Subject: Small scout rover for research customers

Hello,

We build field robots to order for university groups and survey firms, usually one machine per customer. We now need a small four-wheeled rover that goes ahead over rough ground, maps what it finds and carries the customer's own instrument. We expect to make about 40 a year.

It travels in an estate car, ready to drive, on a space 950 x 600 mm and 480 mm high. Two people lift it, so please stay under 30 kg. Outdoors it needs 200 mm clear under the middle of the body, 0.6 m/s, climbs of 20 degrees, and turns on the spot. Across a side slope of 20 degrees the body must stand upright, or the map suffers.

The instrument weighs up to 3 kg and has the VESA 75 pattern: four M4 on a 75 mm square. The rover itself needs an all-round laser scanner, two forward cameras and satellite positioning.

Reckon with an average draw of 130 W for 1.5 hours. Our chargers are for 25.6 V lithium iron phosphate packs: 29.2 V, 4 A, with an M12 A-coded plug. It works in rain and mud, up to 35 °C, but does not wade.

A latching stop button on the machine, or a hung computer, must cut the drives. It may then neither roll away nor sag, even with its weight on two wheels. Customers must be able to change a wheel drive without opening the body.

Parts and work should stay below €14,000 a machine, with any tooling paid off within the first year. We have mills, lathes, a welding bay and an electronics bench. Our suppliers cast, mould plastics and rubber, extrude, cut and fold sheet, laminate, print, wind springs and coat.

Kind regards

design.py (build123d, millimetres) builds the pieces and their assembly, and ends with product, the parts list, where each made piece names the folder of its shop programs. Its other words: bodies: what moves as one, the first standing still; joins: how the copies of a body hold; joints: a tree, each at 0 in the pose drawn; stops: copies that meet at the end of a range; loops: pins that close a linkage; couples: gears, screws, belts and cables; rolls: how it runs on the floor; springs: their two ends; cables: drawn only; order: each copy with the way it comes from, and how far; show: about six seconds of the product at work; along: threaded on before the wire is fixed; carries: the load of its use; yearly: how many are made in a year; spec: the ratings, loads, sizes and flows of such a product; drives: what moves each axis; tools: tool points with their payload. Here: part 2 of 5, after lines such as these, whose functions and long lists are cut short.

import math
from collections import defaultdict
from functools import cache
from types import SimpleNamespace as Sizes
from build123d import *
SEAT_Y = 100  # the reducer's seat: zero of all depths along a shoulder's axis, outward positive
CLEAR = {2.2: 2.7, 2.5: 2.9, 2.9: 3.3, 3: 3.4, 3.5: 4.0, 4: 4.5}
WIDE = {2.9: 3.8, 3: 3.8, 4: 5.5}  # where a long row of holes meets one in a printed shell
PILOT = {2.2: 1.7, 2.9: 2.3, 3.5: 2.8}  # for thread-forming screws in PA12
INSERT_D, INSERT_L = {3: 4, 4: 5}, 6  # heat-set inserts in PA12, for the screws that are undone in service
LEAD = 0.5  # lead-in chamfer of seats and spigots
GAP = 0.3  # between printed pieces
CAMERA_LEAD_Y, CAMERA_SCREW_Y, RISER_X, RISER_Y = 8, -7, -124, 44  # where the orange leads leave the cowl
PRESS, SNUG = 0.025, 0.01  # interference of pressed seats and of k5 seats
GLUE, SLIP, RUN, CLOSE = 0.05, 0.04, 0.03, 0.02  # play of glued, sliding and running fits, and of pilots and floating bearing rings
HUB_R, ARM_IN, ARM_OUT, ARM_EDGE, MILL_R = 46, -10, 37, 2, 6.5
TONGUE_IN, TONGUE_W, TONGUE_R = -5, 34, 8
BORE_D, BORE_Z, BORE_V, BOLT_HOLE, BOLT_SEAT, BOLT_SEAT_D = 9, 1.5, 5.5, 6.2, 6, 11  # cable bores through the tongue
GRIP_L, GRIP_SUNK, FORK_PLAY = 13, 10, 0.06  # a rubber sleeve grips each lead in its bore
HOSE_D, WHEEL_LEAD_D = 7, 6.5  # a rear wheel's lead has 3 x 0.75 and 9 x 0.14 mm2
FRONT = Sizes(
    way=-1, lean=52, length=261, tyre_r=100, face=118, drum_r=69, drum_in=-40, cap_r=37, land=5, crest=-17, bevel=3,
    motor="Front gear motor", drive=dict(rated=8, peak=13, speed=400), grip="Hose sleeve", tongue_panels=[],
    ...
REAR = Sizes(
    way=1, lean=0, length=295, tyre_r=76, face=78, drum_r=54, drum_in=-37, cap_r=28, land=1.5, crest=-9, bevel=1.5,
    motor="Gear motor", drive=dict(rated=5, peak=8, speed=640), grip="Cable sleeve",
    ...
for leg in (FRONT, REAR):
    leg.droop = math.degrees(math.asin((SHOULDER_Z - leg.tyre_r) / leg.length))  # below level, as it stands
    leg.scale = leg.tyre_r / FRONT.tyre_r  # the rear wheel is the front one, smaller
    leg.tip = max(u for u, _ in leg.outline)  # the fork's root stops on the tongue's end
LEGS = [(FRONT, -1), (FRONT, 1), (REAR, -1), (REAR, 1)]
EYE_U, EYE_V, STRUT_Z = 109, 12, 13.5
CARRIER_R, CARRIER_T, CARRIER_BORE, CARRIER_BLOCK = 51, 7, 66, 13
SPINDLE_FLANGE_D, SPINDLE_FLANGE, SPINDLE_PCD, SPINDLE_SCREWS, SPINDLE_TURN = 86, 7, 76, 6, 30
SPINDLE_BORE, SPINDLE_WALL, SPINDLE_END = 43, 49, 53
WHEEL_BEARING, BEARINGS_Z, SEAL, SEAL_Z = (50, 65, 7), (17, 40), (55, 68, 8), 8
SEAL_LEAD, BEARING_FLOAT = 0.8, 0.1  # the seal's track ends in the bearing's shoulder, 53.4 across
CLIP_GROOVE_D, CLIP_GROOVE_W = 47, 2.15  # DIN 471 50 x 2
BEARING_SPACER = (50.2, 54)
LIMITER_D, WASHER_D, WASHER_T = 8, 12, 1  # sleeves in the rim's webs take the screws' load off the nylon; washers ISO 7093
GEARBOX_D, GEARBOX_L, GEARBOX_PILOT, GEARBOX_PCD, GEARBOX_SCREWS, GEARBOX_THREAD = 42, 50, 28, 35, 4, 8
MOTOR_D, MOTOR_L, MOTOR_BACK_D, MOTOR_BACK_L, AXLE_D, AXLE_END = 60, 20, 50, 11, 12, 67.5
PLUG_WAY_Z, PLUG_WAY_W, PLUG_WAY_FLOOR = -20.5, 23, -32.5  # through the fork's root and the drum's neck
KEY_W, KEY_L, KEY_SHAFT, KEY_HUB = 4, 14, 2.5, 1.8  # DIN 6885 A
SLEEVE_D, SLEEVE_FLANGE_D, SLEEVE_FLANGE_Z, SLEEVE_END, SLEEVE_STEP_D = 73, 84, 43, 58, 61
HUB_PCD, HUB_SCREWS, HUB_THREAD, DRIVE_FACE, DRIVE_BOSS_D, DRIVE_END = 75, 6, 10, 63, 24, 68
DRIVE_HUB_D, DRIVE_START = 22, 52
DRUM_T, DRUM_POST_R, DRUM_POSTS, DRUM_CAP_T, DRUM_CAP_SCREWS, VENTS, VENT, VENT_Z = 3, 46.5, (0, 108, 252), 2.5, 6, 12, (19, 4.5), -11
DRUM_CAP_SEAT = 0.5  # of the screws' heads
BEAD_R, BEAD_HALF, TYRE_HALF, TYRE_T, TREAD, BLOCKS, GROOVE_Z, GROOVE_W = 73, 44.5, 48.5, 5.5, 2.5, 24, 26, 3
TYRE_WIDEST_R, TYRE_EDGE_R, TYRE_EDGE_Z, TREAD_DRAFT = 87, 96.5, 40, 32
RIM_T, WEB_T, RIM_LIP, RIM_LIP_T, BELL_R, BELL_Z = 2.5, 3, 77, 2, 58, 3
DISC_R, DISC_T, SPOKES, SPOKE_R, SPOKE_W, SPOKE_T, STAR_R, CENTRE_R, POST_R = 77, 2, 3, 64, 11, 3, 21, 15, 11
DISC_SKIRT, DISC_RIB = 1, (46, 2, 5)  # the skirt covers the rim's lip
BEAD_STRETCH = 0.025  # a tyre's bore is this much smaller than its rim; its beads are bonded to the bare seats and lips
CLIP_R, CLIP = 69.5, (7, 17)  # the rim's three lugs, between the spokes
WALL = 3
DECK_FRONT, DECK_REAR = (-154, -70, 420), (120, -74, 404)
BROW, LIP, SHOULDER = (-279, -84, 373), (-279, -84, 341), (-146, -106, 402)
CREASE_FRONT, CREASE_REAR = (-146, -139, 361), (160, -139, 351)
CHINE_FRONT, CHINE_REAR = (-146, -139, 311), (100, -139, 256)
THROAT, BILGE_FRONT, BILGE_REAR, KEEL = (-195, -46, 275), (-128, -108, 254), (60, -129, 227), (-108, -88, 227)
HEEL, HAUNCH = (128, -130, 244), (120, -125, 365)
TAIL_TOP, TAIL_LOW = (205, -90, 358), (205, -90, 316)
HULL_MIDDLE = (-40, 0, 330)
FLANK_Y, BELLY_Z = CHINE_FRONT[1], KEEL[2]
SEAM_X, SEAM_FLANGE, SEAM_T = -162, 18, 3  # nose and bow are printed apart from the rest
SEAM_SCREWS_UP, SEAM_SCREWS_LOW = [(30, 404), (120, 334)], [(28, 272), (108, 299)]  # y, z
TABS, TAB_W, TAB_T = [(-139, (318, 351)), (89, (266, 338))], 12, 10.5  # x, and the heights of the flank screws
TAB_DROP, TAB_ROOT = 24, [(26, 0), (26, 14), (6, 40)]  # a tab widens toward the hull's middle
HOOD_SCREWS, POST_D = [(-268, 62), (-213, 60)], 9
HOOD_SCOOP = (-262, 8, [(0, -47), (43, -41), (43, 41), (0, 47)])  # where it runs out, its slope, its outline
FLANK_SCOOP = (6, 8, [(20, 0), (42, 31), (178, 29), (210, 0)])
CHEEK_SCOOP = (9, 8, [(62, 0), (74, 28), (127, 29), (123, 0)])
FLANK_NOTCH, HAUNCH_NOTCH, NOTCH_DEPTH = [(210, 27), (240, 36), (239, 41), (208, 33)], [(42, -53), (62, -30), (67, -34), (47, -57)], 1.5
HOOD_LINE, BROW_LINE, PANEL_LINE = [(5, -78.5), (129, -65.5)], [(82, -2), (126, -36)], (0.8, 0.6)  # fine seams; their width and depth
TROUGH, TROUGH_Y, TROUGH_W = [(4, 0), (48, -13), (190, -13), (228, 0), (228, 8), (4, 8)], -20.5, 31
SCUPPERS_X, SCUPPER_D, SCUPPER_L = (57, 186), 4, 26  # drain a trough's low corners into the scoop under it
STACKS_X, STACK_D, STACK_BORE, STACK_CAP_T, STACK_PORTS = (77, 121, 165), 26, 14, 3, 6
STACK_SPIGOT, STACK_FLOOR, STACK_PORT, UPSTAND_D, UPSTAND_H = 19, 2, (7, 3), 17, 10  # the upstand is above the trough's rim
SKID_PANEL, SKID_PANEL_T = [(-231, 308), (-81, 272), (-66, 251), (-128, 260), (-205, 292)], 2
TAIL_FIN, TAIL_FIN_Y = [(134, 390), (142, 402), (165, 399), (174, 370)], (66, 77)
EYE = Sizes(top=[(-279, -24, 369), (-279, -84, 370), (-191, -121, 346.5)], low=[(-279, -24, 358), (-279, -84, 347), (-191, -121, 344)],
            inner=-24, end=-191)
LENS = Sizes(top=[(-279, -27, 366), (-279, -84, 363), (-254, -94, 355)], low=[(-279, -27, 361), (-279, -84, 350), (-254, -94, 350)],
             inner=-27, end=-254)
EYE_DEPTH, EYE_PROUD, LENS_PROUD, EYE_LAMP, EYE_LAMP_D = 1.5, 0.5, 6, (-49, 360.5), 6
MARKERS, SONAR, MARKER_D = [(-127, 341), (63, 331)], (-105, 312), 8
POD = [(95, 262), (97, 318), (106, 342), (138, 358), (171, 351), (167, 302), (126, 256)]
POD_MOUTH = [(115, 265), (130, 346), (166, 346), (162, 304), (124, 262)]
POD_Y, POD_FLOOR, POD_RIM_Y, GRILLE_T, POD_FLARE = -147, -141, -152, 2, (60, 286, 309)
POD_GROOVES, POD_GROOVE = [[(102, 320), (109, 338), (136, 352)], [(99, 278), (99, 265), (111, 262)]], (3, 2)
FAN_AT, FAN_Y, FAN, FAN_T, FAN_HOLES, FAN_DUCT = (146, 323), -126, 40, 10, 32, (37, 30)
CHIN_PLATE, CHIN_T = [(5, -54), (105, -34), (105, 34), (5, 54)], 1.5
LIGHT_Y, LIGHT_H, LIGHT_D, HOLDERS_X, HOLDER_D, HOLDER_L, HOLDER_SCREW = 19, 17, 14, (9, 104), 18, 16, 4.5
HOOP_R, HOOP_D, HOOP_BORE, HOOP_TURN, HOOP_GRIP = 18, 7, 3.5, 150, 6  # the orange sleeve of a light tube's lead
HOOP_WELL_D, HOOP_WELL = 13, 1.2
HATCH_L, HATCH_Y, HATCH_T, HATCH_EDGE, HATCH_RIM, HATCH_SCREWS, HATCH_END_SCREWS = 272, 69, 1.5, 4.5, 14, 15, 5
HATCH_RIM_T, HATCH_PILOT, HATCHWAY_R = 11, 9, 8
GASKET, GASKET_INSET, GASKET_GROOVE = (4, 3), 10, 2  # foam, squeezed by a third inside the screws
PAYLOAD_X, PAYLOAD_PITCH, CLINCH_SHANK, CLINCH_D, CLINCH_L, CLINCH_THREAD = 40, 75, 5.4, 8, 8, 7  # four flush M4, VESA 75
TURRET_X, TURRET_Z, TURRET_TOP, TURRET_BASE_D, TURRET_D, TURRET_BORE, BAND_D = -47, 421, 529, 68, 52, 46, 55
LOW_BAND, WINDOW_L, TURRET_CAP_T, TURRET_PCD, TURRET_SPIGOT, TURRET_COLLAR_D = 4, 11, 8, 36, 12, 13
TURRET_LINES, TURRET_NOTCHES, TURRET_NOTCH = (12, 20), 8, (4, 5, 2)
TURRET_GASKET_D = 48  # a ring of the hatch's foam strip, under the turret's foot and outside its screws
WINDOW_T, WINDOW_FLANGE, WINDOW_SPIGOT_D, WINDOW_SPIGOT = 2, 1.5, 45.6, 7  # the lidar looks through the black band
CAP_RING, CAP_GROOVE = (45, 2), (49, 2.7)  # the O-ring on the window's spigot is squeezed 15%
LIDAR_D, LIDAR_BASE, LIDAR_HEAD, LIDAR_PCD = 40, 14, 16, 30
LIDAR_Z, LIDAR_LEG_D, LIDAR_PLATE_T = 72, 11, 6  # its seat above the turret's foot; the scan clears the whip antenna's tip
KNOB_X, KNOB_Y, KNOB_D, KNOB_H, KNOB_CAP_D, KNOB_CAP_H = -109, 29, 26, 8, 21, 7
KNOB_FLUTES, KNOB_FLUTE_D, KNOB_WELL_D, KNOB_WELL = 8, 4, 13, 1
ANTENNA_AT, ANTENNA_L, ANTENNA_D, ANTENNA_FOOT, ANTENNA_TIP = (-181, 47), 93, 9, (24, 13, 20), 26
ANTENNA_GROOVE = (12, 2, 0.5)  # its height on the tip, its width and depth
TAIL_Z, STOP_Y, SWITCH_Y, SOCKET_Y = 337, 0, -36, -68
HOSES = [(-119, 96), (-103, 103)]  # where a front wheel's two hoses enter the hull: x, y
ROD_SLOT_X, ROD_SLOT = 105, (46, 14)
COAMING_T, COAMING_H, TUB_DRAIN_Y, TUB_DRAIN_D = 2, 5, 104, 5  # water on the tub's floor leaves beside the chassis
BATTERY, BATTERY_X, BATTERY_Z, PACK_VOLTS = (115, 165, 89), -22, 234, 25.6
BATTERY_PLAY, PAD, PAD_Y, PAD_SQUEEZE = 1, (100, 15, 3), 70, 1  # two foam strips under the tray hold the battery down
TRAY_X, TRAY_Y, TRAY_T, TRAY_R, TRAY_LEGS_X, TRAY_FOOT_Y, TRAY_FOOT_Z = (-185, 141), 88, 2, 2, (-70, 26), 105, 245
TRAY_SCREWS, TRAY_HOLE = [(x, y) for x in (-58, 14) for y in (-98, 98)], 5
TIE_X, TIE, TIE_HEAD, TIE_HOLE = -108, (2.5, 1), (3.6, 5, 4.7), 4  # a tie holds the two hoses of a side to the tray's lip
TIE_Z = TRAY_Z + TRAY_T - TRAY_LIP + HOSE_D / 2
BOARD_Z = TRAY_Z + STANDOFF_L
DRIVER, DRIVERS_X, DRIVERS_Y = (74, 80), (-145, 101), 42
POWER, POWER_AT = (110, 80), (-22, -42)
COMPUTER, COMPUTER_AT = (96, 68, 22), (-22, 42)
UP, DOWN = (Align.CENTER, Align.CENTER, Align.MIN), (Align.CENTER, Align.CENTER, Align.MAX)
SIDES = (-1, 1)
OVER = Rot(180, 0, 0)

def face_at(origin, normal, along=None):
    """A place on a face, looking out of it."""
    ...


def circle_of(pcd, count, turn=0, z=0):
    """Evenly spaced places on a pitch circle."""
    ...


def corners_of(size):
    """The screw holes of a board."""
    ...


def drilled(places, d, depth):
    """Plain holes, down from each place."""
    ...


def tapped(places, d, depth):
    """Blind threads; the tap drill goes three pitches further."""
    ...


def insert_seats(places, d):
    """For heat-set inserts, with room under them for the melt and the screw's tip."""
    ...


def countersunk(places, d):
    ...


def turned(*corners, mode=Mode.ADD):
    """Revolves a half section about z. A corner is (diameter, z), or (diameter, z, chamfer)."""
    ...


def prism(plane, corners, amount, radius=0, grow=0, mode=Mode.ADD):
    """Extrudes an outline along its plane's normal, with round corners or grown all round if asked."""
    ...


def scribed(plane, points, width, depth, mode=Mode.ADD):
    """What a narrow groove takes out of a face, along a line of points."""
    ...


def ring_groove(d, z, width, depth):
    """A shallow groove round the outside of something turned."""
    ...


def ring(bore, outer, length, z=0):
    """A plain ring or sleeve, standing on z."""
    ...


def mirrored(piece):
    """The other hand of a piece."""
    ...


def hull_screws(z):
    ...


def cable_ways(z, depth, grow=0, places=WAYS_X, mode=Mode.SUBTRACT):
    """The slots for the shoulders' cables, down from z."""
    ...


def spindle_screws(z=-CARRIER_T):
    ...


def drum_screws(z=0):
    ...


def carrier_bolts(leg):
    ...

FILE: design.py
def wheel_carrier(leg):
    half, end, root = leg.gap / 2 + leg.prong, leg.prong_end - leg.length, leg.tip - leg.length
    with BuildPart() as carrier:
        with BuildSketch() as outline:
            Circle(CARRIER_R)
            Polygon((end, -half), (0, -half), (0, half), (end, half), align=None)
            fillet([v for v in outline.vertices() if end + 1 < v.X < 0], 2 * MILL_R)
        extrude(amount=-CARRIER_T)
        prism(Plane.XY, [(end, -half), (root + CARRIER_BLOCK, -half), (root + CARRIER_BLOCK, half), (end, half)], -TONGUE_W)
        with BuildSketch():  # the gap between the prongs
            with Locations((root, 0)):
                RectangleRounded(100, leg.gap + FORK_PLAY, MILL_R - 1, align=(Align.MAX, Align.CENTER))
        extrude(amount=-TONGUE_W, mode=Mode.SUBTRACT)
        with Locations((root, 0, PLUG_WAY_Z)):  # an open way for the lead and its plug
            Box(2 * CARRIER_BLOCK, leg.gap + FORK_PLAY, TONGUE_W + PLUG_WAY_Z, align=DOWN, mode=Mode.SUBTRACT)
        with BuildSketch(Plane.XZ):  # round ends of the prongs
            with Locations((end, -TONGUE_W / 2)):
                Rectangle(TONGUE_W, TONGUE_W + 2)
            with Locations((end + TONGUE_W / 2, -TONGUE_W / 2)):
                Circle(TONGUE_W / 2, mode=Mode.SUBTRACT)
        extrude(amount=half, both=True, mode=Mode.SUBTRACT)
        turned((0, 0), (CARRIER_BORE + 2 * LEAD, 0), (CARRIER_BORE, -LEAD), (CARRIER_BORE, -CARRIER_T), (0, -CARRIER_T),
               mode=Mode.SUBTRACT)  # H7
        drilled(spindle_screws(), CLEAR[4], CARRIER_T)
        drilled(drum_screws(), CLEAR[2.9], CARRIER_T)
        drilled(carrier_bolts(leg), BOLT_SEAT_D, BOLT_SEAT)
        drilled(carrier_bolts(leg), BOLT_HOLE, leg.prong + 1)
        drilled(carrier_bolts(leg), 6, 2 * half)  # M6 in the far prong
    return carrier.part


def make_front_carrier():
    return wheel_carrier(FRONT)


def make_rear_carrier():
    return wheel_carrier(REAR)


def dome(leg, inset):
    """The drum's round body, or the room in it. The rear one is flatter, and hides behind its tyre."""
    r, low, flat, crest = leg.drum_r - inset, leg.drum_in + inset, leg.cap_r + leg.land, leg.crest
    with BuildPart() as part:
        with BuildSketch(Plane.XZ):
            with BuildLine():
                Polyline((r, crest), (r, -6 - inset / 2), (r - leg.bevel, -inset), (0, -inset), (0, low), (flat, low))
                if leg is FRONT:
                    EllipticalCenterArc((flat, crest), r - flat, crest - low, start_angle=270, arc_size=90)
                else:
                    SagittaArc((flat, low), (r, crest), -3.5)
            make_face()
        revolve(axis=Axis.Z)
    return part.part


def drum_cap_screws(leg, z):
    return [Pos(0, 0, z) * OVER * p for p in circle_of(2 * leg.cap_r - 10, DRUM_CAP_SCREWS)]


def drum(leg):
    half, neck = leg.gap / 2 + leg.prong + GAP, leg.tip - leg.length + CARRIER_BLOCK + GAP
    with BuildPart() as part:
        add(dome(leg, 0))
        with Locations((neck, 0, -CARRIER_T - GAP)):  # a neck meets the fork and takes its cables
            Box(18, 2 * half - 4, TONGUE_W - CARRIER_T - GAP, align=(Align.MIN, Align.CENTER, Align.MAX))
        add(dome(leg, DRUM_T), mode=Mode.SUBTRACT)
        drilled([Pos()], 2 * (CARRIER_R + GAP), CARRIER_T + GAP)
        with BuildPart():
            with Locations(*drum_screws(-CARRIER_T)):
                Cylinder(4, 40, align=DOWN)
            with Locations(*drum_cap_screws(leg, leg.drum_in + 1)):
                Cylinder(3.5, 3.5, align=DOWN)
            add(dome(leg, 1), mode=Mode.INTERSECT)
        drilled(drum_screws(-CARRIER_T), PILOT[2.9], 7)
        drilled(drum_cap_screws(leg, leg.drum_in), PILOT[2.2], 6)
        drilled([face_at((0, 0, leg.drum_in), (0, 0, -1))], 2 * leg.cap_r - 22, DRUM_T)
        with Locations((neck, 0, PLUG_WAY_FLOOR)):  # the drum goes on over the plugged lead
            Box(-neck - MOTOR_BACK_D / 2, PLUG_WAY_W, -PLUG_WAY_FLOOR, align=(Align.MIN, Align.CENTER, Align.MIN), mode=Mode.SUBTRACT)
        for width, depth, further in ((half, TONGUE_W, 0), (half + 9, CARRIER_T, 14)):  # the fork and its blends pass here
            with Locations((neck + further, 0, 0)):
                Box(60, 2 * width, depth + GAP, align=(Align.MAX, Align.CENTER, Align.MAX), mode=Mode.SUBTRACT)
        for turn in (360 * (k + 0.5) / VENTS for k in range(VENTS)):
            if abs(turn - 180) > 50 and (leg is FRONT or all(abs((turn - a + 180) % 360 - 180) > 14 for a in DRUM_POSTS)):
                with BuildSketch(Plane(Rot(0, 0, turn) * face_at((leg.drum_r + 1, 0, VENT_Z - (leg is REAR) * 2), (1, 0, 0), (0, 1, 0)))):
                    SlotOverall(VENT[0] * leg.scale, VENT[1] * leg.scale)
                extrude(amount=-3 * DRUM_T, mode=Mode.SUBTRACT)
    return part.part


def make_front_drum():
    return drum(FRONT)


def make_rear_drum():
    return drum(REAR)


def drum_cap(leg):
    z, d, k = leg.drum_in, 2 * leg.cap_r, leg.scale
    face = z - DRUM_CAP_T
    with BuildPart() as cap:
        turned((0, face - 9 * k), (11 * k, face - 9 * k, 1), (11 * k, face - 5 * k), (30 * k, face - 3 * k), (36 * k, face), (d, face, 1),
               (d, z), (d - 22 - 2 * GAP, z), (d - 22 - 2 * GAP, z + 2, LEAD), (d - 27, z + 2), (d - 27, z), (0, z))
        drilled(drum_cap_screws(leg, face), CLEAR[2.2], DRUM_CAP_T)
        drilled(drum_cap_screws(leg, face), 5, DRUM_CAP_SEAT)
    return cap.part


def make_front_drum_cap():
    return drum_cap(FRONT)


def make_rear_drum_cap():
    return drum_cap(REAR)


CLIP_Z = BEARINGS_Z[1] + WHEEL_BEARING[2]


def spindle_section():
    d, pilot = WHEEL_BEARING[0] - CLOSE, CARRIER_BORE - RUN  # g6: the load stands still on the inner rings
    return [(MOTOR_D + 2, -3), (pilot, -3, LEAD), (pilot, 0), (SPINDLE_FLANGE_D, 0, LEAD), (SPINDLE_FLANGE_D, SPINDLE_FLANGE, LEAD),
            (SEAL[0], SPINDLE_FLANGE), (SEAL[0], BEARINGS_Z[0], SEAL_LEAD), (d, BEARINGS_Z[0]), (d, CLIP_Z), (CLIP_GROOVE_D, CLIP_Z),
            (CLIP_GROOVE_D, CLIP_Z + CLIP_GROOVE_W), (d, CLIP_Z + CLIP_GROOVE_W), (d, SPINDLE_END, LEAD),
            (GEARBOX_PILOT + CLOSE, SPINDLE_END), (GEARBOX_PILOT + CLOSE, SPINDLE_WALL, 0.3),
            (SPINDLE_BORE, SPINDLE_WALL), (SPINDLE_BORE, 0, LEAD), (MOTOR_D + 2, 0)]


def gearbox_screws(z=SPINDLE_END):
    return circle_of(GEARBOX_PCD, GEARBOX_SCREWS, 45, z)


def make_spindle():
    with BuildPart() as spindle:
        turned(*spindle_section())
        drilled(spindle_screws(0), 4, SPINDLE_FLANGE)  # M4
        drilled(gearbox_screws(), CLEAR[4], SPINDLE_END - SPINDLE_WALL)
    return spindle.part


def bearing_spacer_section():
    """Between the inner rings, and shorter than the step between the outer ones, so that it cannot load the balls."""
    (bore, outer), low, high = BEARING_SPACER, BEARINGS_Z[0] + WHEEL_BEARING[2], BEARINGS_Z[1] - BEARING_FLOAT
    return [(bore, low, 0.3), (outer, low, 0.3), (outer, high, 0.3), (bore, high, 0.3)]


def make_bearing_spacer():
    with BuildPart() as spacer:
        turned(*bearing_spacer_section())
    return spacer.part


def hub_sleeve_section():
    seat, wide = WHEEL_BEARING[1] - PRESS, WHEEL_BEARING[2]
    return [(SEAL[1], SEAL_Z, LEAD), (SLEEVE_D, SEAL_Z, LEAD), (SLEEVE_D, SLEEVE_FLANGE_Z), (SLEEVE_FLANGE_D, SLEEVE_FLANGE_Z, LEAD),
            (SLEEVE_FLANGE_D, SLEEVE_END, LEAD),
            (seat, SLEEVE_END, LEAD), (seat, BEARINGS_Z[1]), (SLEEVE_STEP_D, BEARINGS_Z[1]), (SLEEVE_STEP_D, BEARINGS_Z[0] + wide),
            (seat, BEARINGS_Z[0] + wide), (seat, SEAL_Z + SEAL[2], LEAD), (SEAL[1], SEAL_Z + SEAL[2])]


def hub_screws(z):
    return circle_of(HUB_PCD, HUB_SCREWS, 30, z)


def make_hub_sleeve():
    with BuildPart() as sleeve:
        turned(*hub_sleeve_section())
        tapped(hub_screws(SLEEVE_END), 4, HUB_THREAD)
    return sleeve.part


def drive_flange_section():
    pilot, pilot_z, bore = WHEEL_BEARING[1] - PRESS - SLIP, SLEEVE_END - 2, AXLE_D + CLOSE
    return [(bore, DRIVE_START, LEAD), (DRIVE_HUB_D, DRIVE_START, LEAD), (DRIVE_HUB_D, pilot_z), (pilot, pilot_z, LEAD), (pilot, SLEEVE_END),
            (SLEEVE_FLANGE_D, SLEEVE_END, LEAD), (SLEEVE_FLANGE_D, DRIVE_FACE, LEAD), (DRIVE_BOSS_D, DRIVE_FACE),
            (DRIVE_BOSS_D, DRIVE_END, LEAD), (bore, DRIVE_END)]


def make_drive_flange():
    with BuildPart() as flange:
        turned(*drive_flange_section())
        drilled(hub_screws(DRIVE_FACE), CLEAR[4], DRIVE_FACE - SLEEVE_END)
        with Locations((0, 0, DRIVE_START)):  # keyway DIN 6885
            Box(AXLE_D / 2 + KEY_HUB, KEY_W, DRIVE_END - DRIVE_START, align=(Align.MIN, Align.CENTER, Align.MIN), mode=Mode.SUBTRACT)
    return flange.part


# ================================================================ wheels
def tyre_middle(leg):
    return leg.face - TYRE_HALF * leg.scale


def disc_seat(leg):
    return tyre_middle(leg) + BEAD_HALF * leg.scale + RIM_LIP_T


def carcass(leg, inset):
    """The tyre's round body about its middle plane, or what lies inset under its skin."""
    k = leg.scale
    bead, lip, wide, edge = BEAD_HALF * k - inset, (RIM_LIP + 1) * k, TYRE_HALF * k - inset, TYRE_EDGE_Z * k - 0.45 * inset
    wall_r, edge_r, crown = TYRE_WIDEST_R * k - 0.2 * inset, TYRE_EDGE_R * k - 0.9 * inset, leg.tyre_r - inset
    bore = BEAD_R * k * (1 - BEAD_STRETCH)
    with BuildPart() as part:
        with BuildSketch(Plane.XZ):
            with BuildLine():
                Polyline((lip, -bead), (bore, -bead), (bore, bead), (lip, bead))
                for way in SIDES:
                    ThreePointArc((lip, way * bead), (wall_r, way * wide), (edge_r, way * edge))
                ThreePointArc((edge_r, -edge), (crown, 0), (edge_r, edge))
            make_face()
        revolve(axis=Axis.Z)
    return part.part


@cache
def tyre_form(way):
    """The tyre's outside, with its tread."""
    leg = FRONT if way < 0 else REAR
    k, r, w, band = leg.scale, leg.tyre_r, GROOVE_W * leg.scale, GROOVE_Z * leg.scale
    zigzag = [(-4 * k, -band), (4 * k, -0.3 * band), (-4 * k, 0.3 * band), (4 * k, band)]
    floor, flare = 0.25 * w, 2 * TREAD * math.tan(math.radians(TREAD_DRAFT))
    with BuildPart() as chevron:
        for rise, half in ((0, floor), (2 * TREAD, floor + flare)):
            with BuildSketch(Plane.YZ.offset(r - TREAD - 0.4 + rise)):
                Polygon(*[(y - half, z) for y, z in zigzag], *[(y + half, z) for y, z in zigzag[::-1]], align=None)
        loft(ruled=True)
    with BuildPart() as notch:
        shoulder = Plane(Pos((TYRE_EDGE_R - 1) * k - TREAD * 0.6, 0, (TYRE_EDGE_Z - 1) * k) * Rot(0, -28, 0)).offset(-8.5 * k)
        prism(shoulder, [(0, -0.6 * w), (2 * TREAD, -0.6 * w - flare), (2 * TREAD, 0.6 * w + flare), (0, 0.6 * w)], 17 * k)
    with BuildPart() as form:
        add(carcass(leg, 0))
        for side in SIDES:
            low, z = r - TREAD - 1.6 * k, side * band
            turned((2 * low, z - w / 2), (2 * r + 2, z - w / 2), (2 * r + 2, z + w / 2), (2 * low, z + w / 2), mode=Mode.SUBTRACT)
        with PolarLocations(0, BLOCKS):
            add(chevron.part, mode=Mode.SUBTRACT)
        with PolarLocations(0, BLOCKS, start_angle=180 / BLOCKS):
            add([notch.part, notch.part.mirror(Plane.XY)], mode=Mode.SUBTRACT)
    return form.part


def tyre(leg):
    with BuildPart() as part:
        add(tyre_form(leg.way))
        add(carcass(leg, TYRE_T), mode=Mode.SUBTRACT)
    return part.part


def make_front_tyre():
    return tyre(FRONT)


def make_rear_tyre():
    return tyre(REAR)


def make_front_foam():
    return carcass(FRONT, TYRE_T)


def make_rear_foam():
    return carcass(REAR, TYRE_T)


RIM_JOINT = DRIVE_FACE + WEB_T


def inner_rim(leg):
    k = leg.scale
    seat, lip, bead = 2 * BEAD_R * k, 2 * RIM_LIP * k, tyre_middle(leg) - BEAD_HALF * k
    bore = seat - 2 * RIM_T
    if leg is FRONT:  # a bell reaches in toward the drum
        mouth = [(2 * (BELL_R - RIM_T), BELL_Z), (2 * BELL_R, BELL_Z), (lip - 8, bead - 12), (lip, bead - 4), (lip, bead), (seat, bead)]
        inside = [(bore, bead - 4), (lip - 8 - 2 * RIM_T, bead - 10.5)]
    else:
        mouth, inside = [(bore, bead - RIM_LIP_T - 1), (lip, bead - RIM_LIP_T - 1, LEAD), (lip, bead), (seat, bead)], []
    with BuildPart() as rim:
        turned(*mouth, (seat, RIM_JOINT, LEAD), (DRIVE_BOSS_D + GAP, RIM_JOINT), (DRIVE_BOSS_D + GAP, DRIVE_FACE, LEAD),
               (bore, DRIVE_FACE, 2), *inside)
        drilled(hub_screws(RIM_JOINT), LIMITER_D + GAP, WEB_T)
        if leg is FRONT:
            with BuildPart():
                with Locations(*circle_of((bore + SLEEVE_FLANGE_D + 4) / 2, HUB_SCREWS, 0, DRIVE_FACE)):  # ribs behind the web
                    Box((bore - SLEEVE_FLANGE_D - 4) / 2 + 2, RIM_T, 14, align=DOWN)
    return rim.part


def make_front_inner_rim():
    return inner_rim(FRONT)


def make_rear_inner_rim():
    return inner_rim(REAR)


def clips(leg, z, height, play=0, mode=Mode.ADD):
    """The three lugs that show through the wheel disc."""
    with BuildSketch(Plane.XY.offset(z)) as lugs:
        with PolarLocations(CLIP_R * leg.scale, SPOKES, start_angle=180 / SPOKES):
            RectangleRounded(CLIP[0] * leg.scale + 2 * play, CLIP[1] * leg.scale + 2 * play, 2 + play)
    extrude(lugs.sketch, height, mode=mode)


def outer_rim(leg):
    k, top = leg.scale, disc_seat(leg)
    seat, bead, ledge = 2 * BEAD_R * k, top - RIM_LIP_T, 2 * (CLIP_R - CLIP[0] / 2 - 1) * k
    web, bore, lip = RIM_JOINT + WEB_T, seat - 2 * RIM_T, 2 * (DISC_R * k - DISC_SKIRT) - GAP
    with BuildPart() as rim:
        turned((DRIVE_BOSS_D + GAP, RIM_JOINT), (seat, RIM_JOINT, LEAD), (seat, bead), (lip, bead), (lip, top), (ledge, top),
               (ledge, top - RIM_LIP_T), (bore, top - RIM_LIP_T - 4), (bore, web), (DRIVE_BOSS_D + 8, web), (2 * POST_R, web + 4),
               (2 * POST_R, top), (0, top), (0, DRIVE_END + GAP), (DRIVE_BOSS_D + GAP, DRIVE_END + GAP))
        clips(leg, top, DISC_T + 2)
        drilled(hub_screws(web), LIMITER_D + GAP, WEB_T)
        drilled([Pos(0, 0, top)], INSERT_D[4], INSERT_L)
        drilled([Pos(0, 0, top)], CLEAR[4], top - DRIVE_END)
    return rim.part


def make_front_outer_rim():
    return outer_rim(FRONT)


def make_rear_outer_rim():
    return outer_rim(REAR)


def star_pegs(leg, z):
    return circle_of(1.5 * SPOKE_R * leg.scale, SPOKES, 0, z)


def wheel_disc(leg):
    z, d = disc_seat(leg), 2 * DISC_R * leg.scale
    skirt = d - 2 * DISC_SKIRT
    with BuildPart() as disc:
        turned((CLEAR[4], z), (skirt, z), (skirt, z - RIM_LIP_T + GAP), (d, z - RIM_LIP_T + GAP), (d, z + DISC_T, 0.8),
               (CLEAR[4], z + DISC_T))
        if leg is FRONT:
            with Locations(*circle_of(2 * POST_R + DISC_RIB[0] + 4, 2 * SPOKES, 90 / SPOKES, z)):
                Box(*DISC_RIB, align=DOWN)
        clips(leg, z, DISC_T, GAP, Mode.SUBTRACT)
        drilled(star_pegs(leg, z + DISC_T), 4 + 2 * GAP, DISC_T)
    return disc.part


def make_front_disc():
    return wheel_disc(FRONT)


def make_rear_disc():
    return wheel_disc(REAR)


def spoke_star(leg):
    k, z = leg.scale, disc_seat(leg) + DISC_T
    with BuildPart() as star:
        with BuildSketch(Plane.XY.offset(z)):
            with PolarLocations(SPOKE_R * k / 2, SPOKES):
                RectangleRounded(SPOKE_R * k, SPOKE_W * k, 3 * k)
            Circle(STAR_R * k)
        extrude(amount=SPOKE_T)
        chamfer(star.faces().sort_by(Axis.Z)[-1].edges(), 1)
        with Locations(*star_pegs(leg, z)):
            Cylinder(2, DISC_T, align=DOWN)
        drilled([Pos(0, 0, z + SPOKE_T)], 2 * CENTRE_R * k + GAP, 1.5)
        drilled([Pos(0, 0, z + SPOKE_T)], CLEAR[4], SPOKE_T)
    return star.part


def make_front_star():
    return spoke_star(FRONT)


def make_rear_star():
    return spoke_star(REAR)


def centre_top(leg):
    return disc_seat(leg) + DISC_T + SPOKE_T + 2


def centre_cap(leg):
    top, d = centre_top(leg), 2 * CENTRE_R * leg.scale
    with BuildPart() as cap:
        turned((CLEAR[4], top - 3.5), (d, top - 3.5), (d, top, 1), (CLEAR[4], top))
        countersunk([Pos(0, 0, top)], 4)
    return cap.part


def make_front_centre_cap():
    return centre_cap(FRONT)


def make_rear_centre_cap():
    return centre_cap(REAR)


# ================================================================ hull
def across(point):
    return (point[0], -point[1], point[2])


def facet(a, b, c, inside=HULL_MIDDLE):
    """The plane through three corners: origin at a, x toward b, z away from the inside."""
    a, b, c = Vector(a), Vector(b), Vector(c)
    normal = (b - a).cross(c - a)
    return Plane(a, x_dir=b - a, z_dir=normal if normal.dot(a - Vector(inside)) > 0 else -normal)


def athwart(a, b):
    """The facet between two corners and their twins on the other side: origin on the middle line, x toward b."""
    return facet((a[0], 0, a[2]), (b[0], 0, b[2]), b)


def other_side(plane):
    return Plane(across(tuple(plane.origin)), x_dir=across(tuple(plane.x_dir)), z_dir=across(tuple(plane.z_dir)))


def on(plane, x, y):
    """The place on a facet over x, y."""
    o, n = plane.origin, plane.z_dir
    return face_at((x, y, o.Z - ((x - o.X) * n.X + (y - o.Y) * n.Y) / n.Z), n, plane.x_dir)


DECK, HOOD, FACE, CHIN, TAIL = athwart(DECK_FRONT,
                                       DECK_REAR), athwart(BROW, DECK_FRONT), athwart(BROW, LIP), athwart(LIP, THROAT), athwart(TAIL_TOP,
                                                                                                                                TAIL_LOW)
CHEEK, HIGH_CHEEK = facet(BROW, CREASE_FRONT, CHINE_FRONT), facet(BROW, CREASE_FRONT, SHOULDER)
BEVEL, HIGH_FLANK = facet(DECK_FRONT, DECK_REAR, SHOULDER), facet(CREASE_FRONT, CREASE_REAR, SHOULDER)
HOOD_SIDE, HAUNCH_TOP = facet(BROW, DECK_FRONT, SHOULDER), facet(DECK_REAR, TAIL_TOP, HAUNCH)
MIDDLE_FACETS = [DECK, HOOD, FACE, CHIN, TAIL, athwart(THROAT, KEEL), athwart(KEEL, BILGE_REAR), athwart(BILGE_REAR, HEEL),
                 athwart(HEEL, TAIL_LOW), athwart(DECK_REAR, TAIL_TOP)]
LEFT_FACETS = [CHEEK, HIGH_CHEEK, BEVEL, HIGH_FLANK, HOOD_SIDE, facet(CREASE_FRONT, CHINE_FRONT, CHINE_REAR),
               facet(CHINE_FRONT, CHINE_REAR, BILGE_FRONT), facet(LIP, CHINE_FRONT, BILGE_FRONT), facet(LIP, THROAT, BILGE_FRONT),
               facet(BILGE_FRONT, KEEL, BILGE_REAR), facet(CREASE_REAR, TAIL_TOP, TAIL_LOW), HAUNCH_TOP]
PARTING = facet(CHINE_FRONT, CHINE_REAR, across(CHINE_REAR), inside=(0, 0, 0)).offset(1)  # light shells above, dark ones below
SEAM = Plane.YZ.offset(SEAM_X)


def faceted(planes, grow=0):
    """A block cut down to these facets, each moved out by grow."""
    with BuildPart() as block:
        with Locations(HULL_MIDDLE):
            Box(600, 400, 300)
        for plane in planes:
            split(bisect_by=plane.offset(grow), keep=Keep.BOTTOM)
    return block.part


@cache
def hull_block(grow):
    return faceted(MIDDLE_FACETS + LEFT_FACETS + [other_side(p) for p in LEFT_FACETS], grow)


def both_sides(piece, mode=Mode.ADD):
    add([piece, piece.mirror(Plane.XZ)], mode=mode)


def hull_recesses(grow):
    """The scoops and the trough of the left side; grown, they are what stands behind them."""
    with BuildPart() as recesses:
        for plane, (start, slope, outline) in ((HIGH_FLANK, FLANK_SCOOP), (HIGH_CHEEK, CHEEK_SCOOP)):
            prism(Plane(plane.location * Pos(0, start) * Rot(-slope, 0, 0)).offset(-grow), outline, 14, grow=grow)
        prism(Plane(BEVEL.location * Pos(0, TROUGH_Y + TROUGH_W / 2 + grow) * Rot(90, 0, 0)), TROUGH, TROUGH_W + 2 * grow, grow=grow)
    return recesses.part


def hood_scoop(grow):
    start, slope, outline = HOOD_SCOOP
    with BuildPart() as scoop:
        prism(Plane(on(HOOD, start, 0) * Rot(0, slope, 0)).offset(-grow), outline, 14, grow=grow)
    return scoop.part


def eye_layer(eye, low, high, play=0):
    """What lies between two depths of the nose's skin, inside the left lamp's outline."""
    inside = (-270, -60, 359)
    edges = [facet(*eye.top, inside), facet(*eye.low, inside), Plane((0, eye.inner, 0), z_dir=(0, 1, 0)), Plane.YZ.offset(eye.end)]
    with BuildPart() as layer:
        add(faceted(edges, play))
        add(faceted([FACE, CHEEK], high), mode=Mode.INTERSECT)
        add(faceted([FACE, CHEEK], low), mode=Mode.SUBTRACT)
    return layer.part


def on_flank(x, z, side, out=0):
    return face_at((x, side * (out - FLANK_Y), z), (0, side, 0), (1, 0, 0))


def flank_screws():
    return [on_flank(x, z, side) for side in SIDES for x, heights in TABS for z in heights]


def fan_frame(side):
    """On the fan's pad, z into the hull."""
    return face_at((FAN_AT[0], -side * FAN_Y, FAN_AT[1]), (0, -side, 0), (1, 0, 0))


def fan_screws(side, z):
    return [fan_frame(side) * Pos(i * FAN_HOLES / 2, i * FAN_HOLES / 2, z) for i in SIDES]


def stack_frames():
    """On the troughs' floors."""
    return [(BEVEL if side < 0 else other_side(BEVEL)).location * Pos(x, -side * TROUGH_Y, TROUGH[1][1]) for side in SIDES
            for x in STACKS_X]


def scuppers():
    """At the foot of the left trough's low wall; each falls a little less than its floor."""
    return [BEVEL.location * face_at((x, TROUGH_Y - TROUGH_W / 2 + 1, TROUGH[1][1] + SCUPPER_D / 2 - 0.5), (0, 1, -0.1))
            for x in SCUPPERS_X]


def side_plane(y):
    """For outlines in x and z; it extrudes toward -y."""
    return Plane.XZ.offset(-y)


@cache
def hull_shell():
    """The whole hollow hull, before it is parted."""
    with BuildPart() as outside:
        prism(side_plane(-112), POD, -112 - POD_Y)
        x, low, high = POD_FLARE
        prism(Plane.XY.offset(low), [(x, FLANK_Y + 0.5), (POD[1][0] + 2, POD_Y + 1), (POD[1][0] + 2, FLANK_Y + 0.5)], high - low)
        prism(side_plane(-TAIL_FIN_Y[0]), TAIL_FIN, TAIL_FIN_Y[1] - TAIL_FIN_Y[0], radius=2)
        with BuildPart():
            prism(side_plane(-50), SKID_PANEL, 100)
            add(hull_block(SKID_PANEL_T), mode=Mode.INTERSECT)
    with BuildPart() as sunk:
        add(eye_layer(EYE, -EYE_DEPTH, 2, GAP))
        prism(side_plane(POD_FLOOR), POD_MOUTH, 10, grow=GAP)
        for plane, notch in ((HIGH_FLANK, FLANK_NOTCH), (HAUNCH_TOP, HAUNCH_NOTCH)):
            prism(plane.offset(-NOTCH_DEPTH), notch, WALL)
        for line in POD_GROOVES:
            scribed(side_plane(POD_Y), line, *POD_GROOVE)
        for plane, line in ((HOOD, HOOD_LINE), (HOOD_SIDE, BROW_LINE)):
            scribed(plane, line, *PANEL_LINE)
        with Locations(*scuppers()):
            Cylinder(SCUPPER_D / 2, SCUPPER_L, align=DOWN)
    with BuildPart() as spouts:
        with Locations(*scuppers()):
            Cylinder(SCUPPER_D / 2 + WALL, SCUPPER_L + WALL, align=DOWN)
    with BuildPart() as room:
        add(hull_block(-WALL))
        both_sides(spouts.part, Mode.SUBTRACT)
        both_sides(hull_recesses(WALL), Mode.SUBTRACT)
        add(hood_scoop(WALL), mode=Mode.SUBTRACT)
        with Locations(*[fan_frame(side) for side in SIDES]):
            Box(FAN + 2, FAN + 2, 20, align=DOWN, mode=Mode.SUBTRACT)
    with BuildPart() as shell:
        add(hull_block(0))
        both_sides(outside.part)
        both_sides(hull_recesses(0), Mode.SUBTRACT)
        both_sides(sunk.part, Mode.SUBTRACT)
        add(hood_scoop(0), mode=Mode.SUBTRACT)
        add(room.part, mode=Mode.SUBTRACT)
        with BuildPart():  # the flange at the seam, with its screw bosses
            with Locations((SEAM_X, 0, HULL_MIDDLE[2])):
                Box(2 * SEAM_T, 400, 300)
            add(hull_block(-SEAM_FLANGE), mode=Mode.SUBTRACT)
            with Locations(*seam_screws(SEAM_SCREWS_UP + SEAM_SCREWS_LOW)):
                Cylinder(5.5, 15, align=DOWN)
            add(hull_block(-WALL + 0.5), mode=Mode.INTERSECT)
            both_sides(hull_recesses(0.5), Mode.SUBTRACT)
        drilled(seam_screws(SEAM_SCREWS_UP + SEAM_SCREWS_LOW), CLEAR[3.5], SEAM_T)
        drilled(seam_screws(SEAM_SCREWS_UP + SEAM_SCREWS_LOW), PILOT[3.5], 13.5)
    return shell.part


def seam_screws(places):
    return [face_at((SEAM_X + SEAM_T, side * y, z), (1, 0, 0)) for y, z in places for side in SIDES]


def quarter(front, upper):
    with BuildPart() as part:
        add(hull_shell())
        split(bisect_by=SEAM, keep=Keep.BOTTOM if front else Keep.TOP)
        split(bisect_by=PARTING, keep=Keep.TOP if upper else Keep.BOTTOM)
    return part.part


def hood_screws(sunk=2):
    return [Pos(on(HOOD, x, side * y).position) * Pos(0, 0, -sunk) for x, y in HOOD_SCREWS for side in SIDES]


def eye_lamp_frame(side):
    return face_at((BROW[0] - EYE_PROUD, -side * EYE_LAMP[0], EYE_LAMP[1]), (-1, 0, 0))


ANTENNA_PLACE = on(HOOD, *ANTENNA_AT)
HOOP_ENTRY = 120  # degrees from its holder, where a hoop passes the nose's wall


def hoop_place(side, turn):
    """On a hoop's middle line; x points along it toward the holder."""
    return CHIN.location * Pos(HOLDERS_X[0], -side * LIGHT_Y, LIGHT_H - HOOP_R) * Rot(0, -turn, 0) * Pos(0, 0, HOOP_R)

def make_nose():
    with BuildPart() as nose:
        add(quarter(front=True, upper=True))
        with BuildPart():
            with Locations(*hood_screws(7)):
                Cylinder(POST_D / 2 + 0.5, 10, align=UP)
            add(hull_block(-1), mode=Mode.INTERSECT)
        drilled(hood_screws(-5), 6.2, 7)
        drilled(hood_screws(), CLEAR[3], 5)
        drilled([eye_lamp_frame(side) for side in SIDES], EYE_LAMP_D + GAP, 5)
        drilled([ANTENNA_PLACE], 6.5, WALL)
        drilled([hoop_place(side, HOOP_ENTRY) * face_at((5, 0, 0), (1, 0, 0)) for side in SIDES], HOOP_D + 1, 10)
        drilled([face_at((BROW[0], *tuple(hoop_place(side, HOOP_ENTRY).position)[1:]), (-1, 0, 0)) for side in SIDES], HOOP_WELL_D, HOOP_WELL)
    return nose.part


def holder_frames():
    """On the chin plate, at each holder's outer end; x points to the light tube."""
    return [CHIN.location * Pos(x, side * LIGHT_Y, CHIN_T) * Rot(0, 0, turn) for side in SIDES for x, turn in zip(HOLDERS_X, (0, 180))]


def holder_screws():
    return [p * Pos(HOLDER_SCREW, 0, -CHIN_T - WALL) * OVER for p in holder_frames()]


def make_bow():
    with BuildPart() as bow:
        add(quarter(front=True, upper=False))
        with BuildPart():  # posts for the hood's screws
            with Locations(*hood_screws(7)):
                Cylinder(POST_D / 2, 120, align=DOWN)
            add(hull_block(-1), mode=Mode.INTERSECT)
        insert_seats(hood_screws(7), 3)
        drilled(holder_screws(), CLEAR[2.9], WALL)
    return bow.part


HATCH = Plane(DECK.location * Pos(1, 0, 0))


def hatch_screws():
    """Two long rows and one across the tail."""
    pitch, y = (HATCH_L - 2 * HATCH_EDGE) / (HATCH_SCREWS - 1), HATCH_Y - HATCH_EDGE
    return ([(HATCH_EDGE + k * pitch, side * y) for side in SIDES for k in range(HATCH_SCREWS)]
            + [(HATCH_L - HATCH_EDGE, y * (2 * k / (HATCH_END_SCREWS + 1) - 1)) for k in range(1, HATCH_END_SCREWS + 1)])


def on_tail(y):
    return face_at((TAIL_TOP[0], y, TAIL_Z), (1, 0, 0), (0, 1, 0))


def gasket_run(depth):
    """The strip round the hatchway, or its groove, down from the deck."""
    wide, r = GASKET[0], HATCHWAY_R + HATCH_RIM - GASKET_INSET
    length, width = HATCH_L - 2 * GASKET_INSET, 2 * (HATCH_Y - GASKET_INSET)
    with BuildPart() as run:
        with BuildSketch():
            with Locations((HATCH_L / 2, 0)):
                RectangleRounded(length + wide, width + wide, r + wide / 2)
                RectangleRounded(length - wide, width - wide, r - wide / 2, mode=Mode.SUBTRACT)
        extrude(amount=-depth)
    return run.part


def make_hatch_gasket():
    return gasket_run(GASKET[1])


def make_upper_shell():
    with BuildPart() as shell:
        add(quarter(front=False, upper=True))
        with BuildPart():  # a thick rim under the hatch's screws
            with Locations(HATCH.location * Pos(HATCH_L / 2, 0, -1)):
                Box(HATCH_L, 2 * HATCH_Y, HATCH_RIM_T - 1, align=DOWN)
            add(hull_block(-1), mode=Mode.INTERSECT)
        with BuildSketch(HATCH.offset(1)):
            with Locations((HATCH_L / 2, 0)):
                RectangleRounded(HATCH_L - 2 * HATCH_RIM, 2 * (HATCH_Y - HATCH_RIM), HATCHWAY_R)
        extrude(amount=-HATCH_RIM_T - 2, mode=Mode.SUBTRACT)
        add(HATCH.location * gasket_run(GASKET_GROOVE), mode=Mode.SUBTRACT)
        drilled([HATCH.location * Pos(*p) for p in hatch_screws()], PILOT[2.9], HATCH_PILOT)
        drilled(flank_screws(), WIDE[3], WALL)
        drilled([on_flank(x, z, side) for side in SIDES for x, z in (*MARKERS, SONAR)], MARKER_D + GAP, WALL)
        drilled(stack_frames(), STACK_SPIGOT + GAP, WALL + 1)
        with Locations(*[fan_frame(side) for side in SIDES]):  # a funnel from the blades' tips to the grille
            Cone(FAN_DUCT[1] / 2, FAN_DUCT[0] / 2, FAN_Y - POD_FLOOR, align=DOWN, mode=Mode.SUBTRACT)
        drilled([p for side in SIDES for p in fan_screws(side, 0)], PILOT[2.9], 8)
        drilled([on_tail(STOP_Y), on_tail(SOCKET_Y)], 16.3, WALL)
        drilled([on_tail(SWITCH_Y)], 12.3, WALL)
    return shell.part


def flank_inserts():
    return [p * Pos(0, 0, -WALL - GAP) for p in flank_screws()]


def tray_screws(z):
    return [Pos(x, y, z) for x, y in TRAY_SCREWS]


def make_tub():
    """The hull is vented, not sealed: the tub's openings look down, its floor drains, and the battery stands on ribs."""
    length, width, _ = BATTERY
    floor = BELLY_Z + WALL
    with BuildPart() as tub:
        add(quarter(front=False, upper=False))
        with BuildPart():
            for x, heights in TABS:  # the upper shell is screwed to these
                way, root, top = math.copysign(1, -x), heights[0] - TAB_DROP, heights[1] + 5
                outline = [(x - way * TAB_W / 2, top), (x - way * TAB_W / 2, root), *[(x + way * u, root + v) for u, v in TAB_ROOT],
                           (x + way * TAB_W / 2, top)]
                for side in SIDES:
                    prism(side_plane(side * (-FLANK_Y - WALL - GAP)), outline, side * TAB_T)
            with Locations(*tray_screws(TRAY_FOOT_Z)):
                Cylinder(6, 20, align=DOWN)
            with Locations(*[(BATTERY_X, y, BATTERY_Z) for y in (-66, -22, 22, 66)]):  # the battery stands on ribs, between stops
                Box(length + 6, 4, BATTERY_Z - floor + 1, align=DOWN)
            with Locations(*[(BATTERY_X + way * (length / 2 + BATTERY_PLAY + 1.5), y, floor - 1) for way in SIDES for y in (-66, 66)]):
                Box(3, 16, 16, align=UP)
            with Locations(*[(BATTERY_X - 8, side * (width / 2 + BATTERY_PLAY + 2), floor - 1) for side in SIDES]):
                Box(30, 4, 12, align=UP)
            cable_ways(floor + COAMING_H, COAMING_H + 1, COAMING_T, mode=Mode.ADD)
            add(hull_block(-1), mode=Mode.INTERSECT)
        insert_seats(flank_inserts(), 3)
        insert_seats(tray_screws(TRAY_FOOT_Z), 4)
        drilled(hull_screws(floor), WIDE[4], WALL)
        drilled([Pos(0, side * TUB_DRAIN_Y, floor) for side in SIDES], TUB_DRAIN_D, WALL)
        cable_ways(floor + COAMING_H, COAMING_H + WALL)
        drilled([Pos(x, side * y, 275) for side in SIDES for x, y in HOSES], HOSE_D + 4.4, 50)
        drilled([Pos(RISER_X, y, 250) for y in (-RISER_Y, 0, RISER_Y)], 9, 30)
        with BuildSketch(Plane.XY.offset(BELLY_Z)):  # the struts' rods rise through these
            with Locations(*[(ROD_SLOT_X, side * (SEAT_Y + STRUT_Z)) for side in SIDES]):
                SlotOverall(*ROD_SLOT)
        extrude(amount=22, mode=Mode.SUBTRACT)
    return tub.part


def make_left_bezel():
    with BuildPart() as bezel:
        add(eye_layer(EYE, -EYE_DEPTH, EYE_PROUD))
        drilled([eye_lamp_frame(-1)], EYE_LAMP_D + GAP, 3)
    return bezel.part


def make_right_bezel():
    return mirrored(make_left_bezel())


def make_left_lens():
    return eye_layer(LENS, EYE_PROUD, LENS_PROUD)


def make_right_lens():
    return mirrored(make_left_lens())


def make_pod_grille():
    with BuildPart() as grille:
        prism(Plane.XY, POD_MOUTH, GRILLE_T)
        with BuildSketch():
            with Locations(FAN_AT):
                with GridLocations(0, 5, 1, 6):
                    SlotOverall(22, 2.6)
        extrude(amount=GRILLE_T, mode=Mode.SUBTRACT)
    return grille.part


POD_RIM_T = POD_FLOOR - GRILLE_T - POD_RIM_Y


def make_pod_rim():
    with BuildPart() as rim:
        prism(Plane.XY, POD_MOUTH, POD_RIM_T, grow=-1.5)
        prism(Plane.XY, POD_MOUTH, POD_RIM_T, grow=-4, mode=Mode.SUBTRACT)
    return rim.part


STACK_H, STACK_INSIDE = -TROUGH[1][1] - 1, STACK_D - 5


def make_air_stack():
    """Air comes in by the low ports and climbs over the upstand; water runs back out of them."""
    wide, high = STACK_PORT
    with BuildPart() as stack:
        turned((STACK_BORE, -WALL), (STACK_SPIGOT, -WALL, LEAD), (STACK_SPIGOT, 0), (STACK_D, 0), (STACK_D, STACK_H), (STACK_INSIDE, STACK_H),
               (STACK_INSIDE, STACK_FLOOR), (UPSTAND_D, STACK_FLOOR), (UPSTAND_D, UPSTAND_H), (STACK_BORE, UPSTAND_H))
        with Locations(*circle_of(STACK_D - 3, STACK_PORTS, 90, STACK_FLOOR)):
            Box(4.5, wide, high, align=UP, mode=Mode.SUBTRACT)
    return stack.part


def make_stack_cap():
    spigot, top = STACK_INSIDE - GAP, STACK_H + STACK_CAP_T
    with BuildPart() as cap:
        turned((0, STACK_H + 1), (spigot - 2.4, STACK_H + 1), (spigot - 2.4, STACK_H - 1), (spigot, STACK_H - 1, 0.3), (spigot, STACK_H),
               (STACK_D, STACK_H), (STACK_D, top, 1), (0, top))
    return cap.part


def make_chin_plate():
    back = CHIN.location.inverse()
    with BuildPart() as plate:
        prism(Plane.XY, CHIN_PLATE, CHIN_T, radius=4)
        drilled([back * p * Pos(HOLDER_SCREW, 0) for p in holder_frames()], CLEAR[2.9], CHIN_T)
    return plate.part


def make_light_holder():
    high = LIGHT_H - CHIN_T
    with BuildPart() as holder:
        with Locations(face_at((0, 0, high), (1, 0, 0))):
            Cylinder(HOLDER_D / 2, HOLDER_L, align=UP)
        chamfer(holder.edges().filter_by(GeomType.CIRCLE).sort_by(Axis.X)[0], 1.5)
        with Locations((HOLDER_L / 2 + 0.5, 0, 0)):
            Box(HOLDER_L - 1, 9, high - 6, align=UP)
        mouth = face_at((HOLDER_L, 0, high), (1, 0, 0))
        drilled([mouth], LIGHT_D + GAP, HOLDER_L / 2)
        drilled([mouth], HOOP_D - 0.6, HOLDER_L)  # grips the hoop; in a lower holder it is a drain
        drilled([face_at((HOLDER_SCREW, 0, 0), (0, 0, -1))], PILOT[2.9], 10)
    return holder.part


def make_hoop():
    """Bought soft sleeving, as it bends from the upper holder round into the nose; in the chin's coordinates."""
    with BuildPart() as hoop:
        with BuildSketch(Plane.YZ.offset(HOLDERS_X[0])) as bore:
            with Locations((0, LIGHT_H)):
                Circle(HOOP_D / 2)
                Circle(HOOP_BORE / 2, mode=Mode.SUBTRACT)
        revolve(bore.sketch, Axis((HOLDERS_X[0], 0, LIGHT_H - HOOP_R), (0, -1, 0)), HOOP_TURN)
        extrude(bore.sketch, HOOP_GRIP)
    return hoop.part


def on_hatch(x, y, z=HATCH_T):
    """The place on the hatch over x, y, in the hatch's coordinates."""
    spot = HATCH.to_local_coords(on(HATCH.offset(HATCH_T), x, y).position)
    return Pos(spot.X, spot.Y, z)


def turret_screws(z=0):
    return [on_hatch(TURRET_X, 0, z) * OVER * p for p in circle_of(TURRET_PCD, 3, 60)]


def payload_nuts(z=0):
    return [on_hatch(PAYLOAD_X, 0, z) * Pos(i * PAYLOAD_PITCH / 2, j * PAYLOAD_PITCH / 2) for i in SIDES for j in SIDES]


def make_hatch():
    with BuildPart() as hatch:
        prism(Plane.XY, [(0, -HATCH_Y), (HATCH_L, -HATCH_Y), (HATCH_L, HATCH_Y), (0, HATCH_Y)], HATCH_T, radius=3)
        drilled([Pos(*p, HATCH_T) for p in hatch_screws()], WIDE[2.9], HATCH_T)
        drilled(turret_screws(), CLEAR[2.9], HATCH_T)
        drilled([on_hatch(TURRET_X, 0)], TURRET_COLLAR_D + 2 * GAP, HATCH_T)
        drilled([on_hatch(KNOB_X, side * KNOB_Y) for side in SIDES], 6.5, HATCH_T)
        drilled(payload_nuts(HATCH_T), CLINCH_SHANK, HATCH_T)
    return hatch.part


TURRET = Pos(TURRET_X, 0, TURRET_Z)
TURRET_L = TURRET_TOP - TURRET_CAP_T - WINDOW_L - TURRET_Z
CAP_RING_Z = TURRET_L - WINDOW_SPIGOT / 2 + LEAD


def lidar_screws():
    return [Pos(0, 0, LIDAR_Z - 4) * OVER * p for p in circle_of(LIDAR_PCD, 3)]


def turret_gasket_run(depth):
    """The strip under the turret's foot, or its groove, up from the hatch."""
    return ring(TURRET_GASKET_D - GASKET[0], TURRET_GASKET_D + GASKET[0], depth)


def make_turret_gasket():
    return turret_gasket_run(GASKET[1])


def make_turret_base():
    """Its foot is a wedge, which stands the scanner upright on the sloping deck; the screws go up through its hollow legs."""
    deck = TURRET.inverse() * HATCH.location
    with BuildPart() as base:
        turned((0, -10), (TURRET_BASE_D, -10), (TURRET_BASE_D, 0, 1), (TURRET_BORE - GAP, 0), (TURRET_BORE - GAP, TURRET_SPIGOT, LEAD),
               (0, TURRET_SPIGOT))
        with Locations(*circle_of(LIDAR_PCD, 3)):
            Cylinder(LIDAR_LEG_D / 2, LIDAR_Z, align=UP)
        with Locations((0, 0, LIDAR_Z)):
            Cylinder(LIDAR_D / 2, LIDAR_PLATE_T, align=DOWN)
        with Locations(*circle_of(TURRET_BASE_D - TURRET_NOTCH[0], TURRET_NOTCHES)):
            Box(TURRET_NOTCH[0] + 1, *TURRET_NOTCH[1:], align=DOWN, mode=Mode.SUBTRACT)
        split(bisect_by=Plane(deck).offset(HATCH_T), keep=Keep.TOP)
        with Locations(deck * on_hatch(TURRET_X, 0)):  # bushes the lead's hole in the hatch
            Cylinder(TURRET_COLLAR_D / 2, 2 * HATCH_T, align=DOWN)
        add(deck * on_hatch(TURRET_X, 0) * turret_gasket_run(GASKET_GROOVE), mode=Mode.SUBTRACT)
        drilled([Pos(0, 0, LIDAR_Z)], 9, LIDAR_Z + 15)
        drilled([deck * p for p in turret_screws(HATCH_T)], PILOT[2.9], 8.7)
        drilled(lidar_screws(), CLEAR[3], 4)
        with Locations(*lidar_screws()):
            Cylinder(3.3, LIDAR_Z + 6, align=UP, mode=Mode.SUBTRACT)
    return base.part


def make_turret_body():
    root, wide = CAP_GROOVE
    low, high = CAP_RING_Z - wide / 2, CAP_RING_Z + wide / 2
    with BuildPart() as body:
        turned((TURRET_BORE, 0, LEAD), (TURRET_D, 0), (TURRET_D, TURRET_L), (TURRET_BORE, TURRET_L, LEAD), (TURRET_BORE, high), (root, high),
               (root, low), (TURRET_BORE, low))
        for z in TURRET_LINES:
            ring_groove(TURRET_D, z, *PANEL_LINE)
    return body.part


WINDOW_BORE = BAND_D - 2 * WINDOW_T


def window_section():
    bore = LIDAR_D + 2
    return [(bore, -WINDOW_SPIGOT), (WINDOW_SPIGOT_D, -WINDOW_SPIGOT, 1), (WINDOW_SPIGOT_D, 0), (BAND_D, 0, 0.3), (BAND_D, WINDOW_L, 0.3),
            (WINDOW_BORE, WINDOW_L, 0.3), (WINDOW_BORE, WINDOW_FLANGE), (bore, WINDOW_FLANGE)]


def make_turret_window():
    """It stands proud of the turret's body, and is pulled off by this ledge, with the cap, when the lidar is changed."""
    with BuildPart() as window:
        turned(*window_section())
    return window.part


def make_low_band():
    with BuildPart() as band:
        turned((TURRET_D + 0.2, 0), (BAND_D + 0.6, 0, LEAD), (BAND_D + 0.6, LOW_BAND, LEAD), (TURRET_D + 0.2, LOW_BAND))
    return band.part


def make_turret_cap():
    spigot, outer, roof = WINDOW_BORE - GAP, BAND_D - 1, TURRET_CAP_T - WALL
    with BuildPart() as cap:
        turned((TURRET_BORE, -1), (spigot, -1, 0.3), (spigot, 0), (outer, 0), (outer, TURRET_CAP_T), (0, TURRET_CAP_T), (0, roof),
               (TURRET_BORE, roof))
        fillet(cap.edges().group_by(Axis.Z)[-1].filter_by(GeomType.CIRCLE), 6)
    return cap.part


def make_knob_cap():
    with BuildPart() as cap:
        turned((KNOB_CAP_D - 4, 0), (KNOB_CAP_D, 0), (KNOB_CAP_D, KNOB_CAP_H, 2), (0, KNOB_CAP_H), (0, KNOB_CAP_H - 2.5),
               (KNOB_CAP_D - 4, KNOB_CAP_H - 2.5))
        drilled([Pos(0, 0, KNOB_CAP_H)], KNOB_WELL_D, KNOB_WELL)
    return cap.part


def make_antenna_foot():
    wide, narrow, high = ANTENNA_FOOT
    with BuildPart() as foot:
        turned((6.5, 0), (wide, 0), (wide, 4), (narrow + 2, 11), (narrow, high, LEAD), (6.5, high))
    return foot.part


def make_antenna_tip():
    with BuildPart() as tip:
        turned((5 + GAP, 0), (ANTENNA_D - 0.6, 0), (ANTENNA_D - 0.6, ANTENNA_TIP, 2), (0, ANTENNA_TIP), (0, ANTENNA_TIP - 6),
               (5 + GAP, ANTENNA_TIP - 6))
        ring_groove(ANTENNA_D - 0.6, *ANTENNA_GROOVE)
    return tip.part


# ================================================================ tray and boards
def driver_frame(leg, side):
    """The shoulder's plugs face the slot in the tray."""
    return Pos(DRIVERS_X[leg is REAR], side * DRIVERS_Y, BOARD_Z) * Rot(0, 0, 180 * (leg is REAR))


POWER_PLACE, COMPUTER_PLACE = Pos(*POWER_AT, BOARD_Z), Pos(*COMPUTER_AT, BOARD_Z)


def board_posts():
    boards = [(driver_frame(*leg), DRIVER) for leg in LEGS] + [(POWER_PLACE, POWER), (COMPUTER_PLACE, COMPUTER)]
    return [Pos((place * Pos(*p)).position) for place, size in boards for p in corners_of(size)]


def tie_places():
    return [face_at((TIE_X, side * (TRAY_Y - TRAY_T), TIE_Z), (side, 0, 0), (0, side, 0)) for side in SIDES]


TIE_HOLE_Z = TIE_Z + HOSE_D / 2 + 1.5
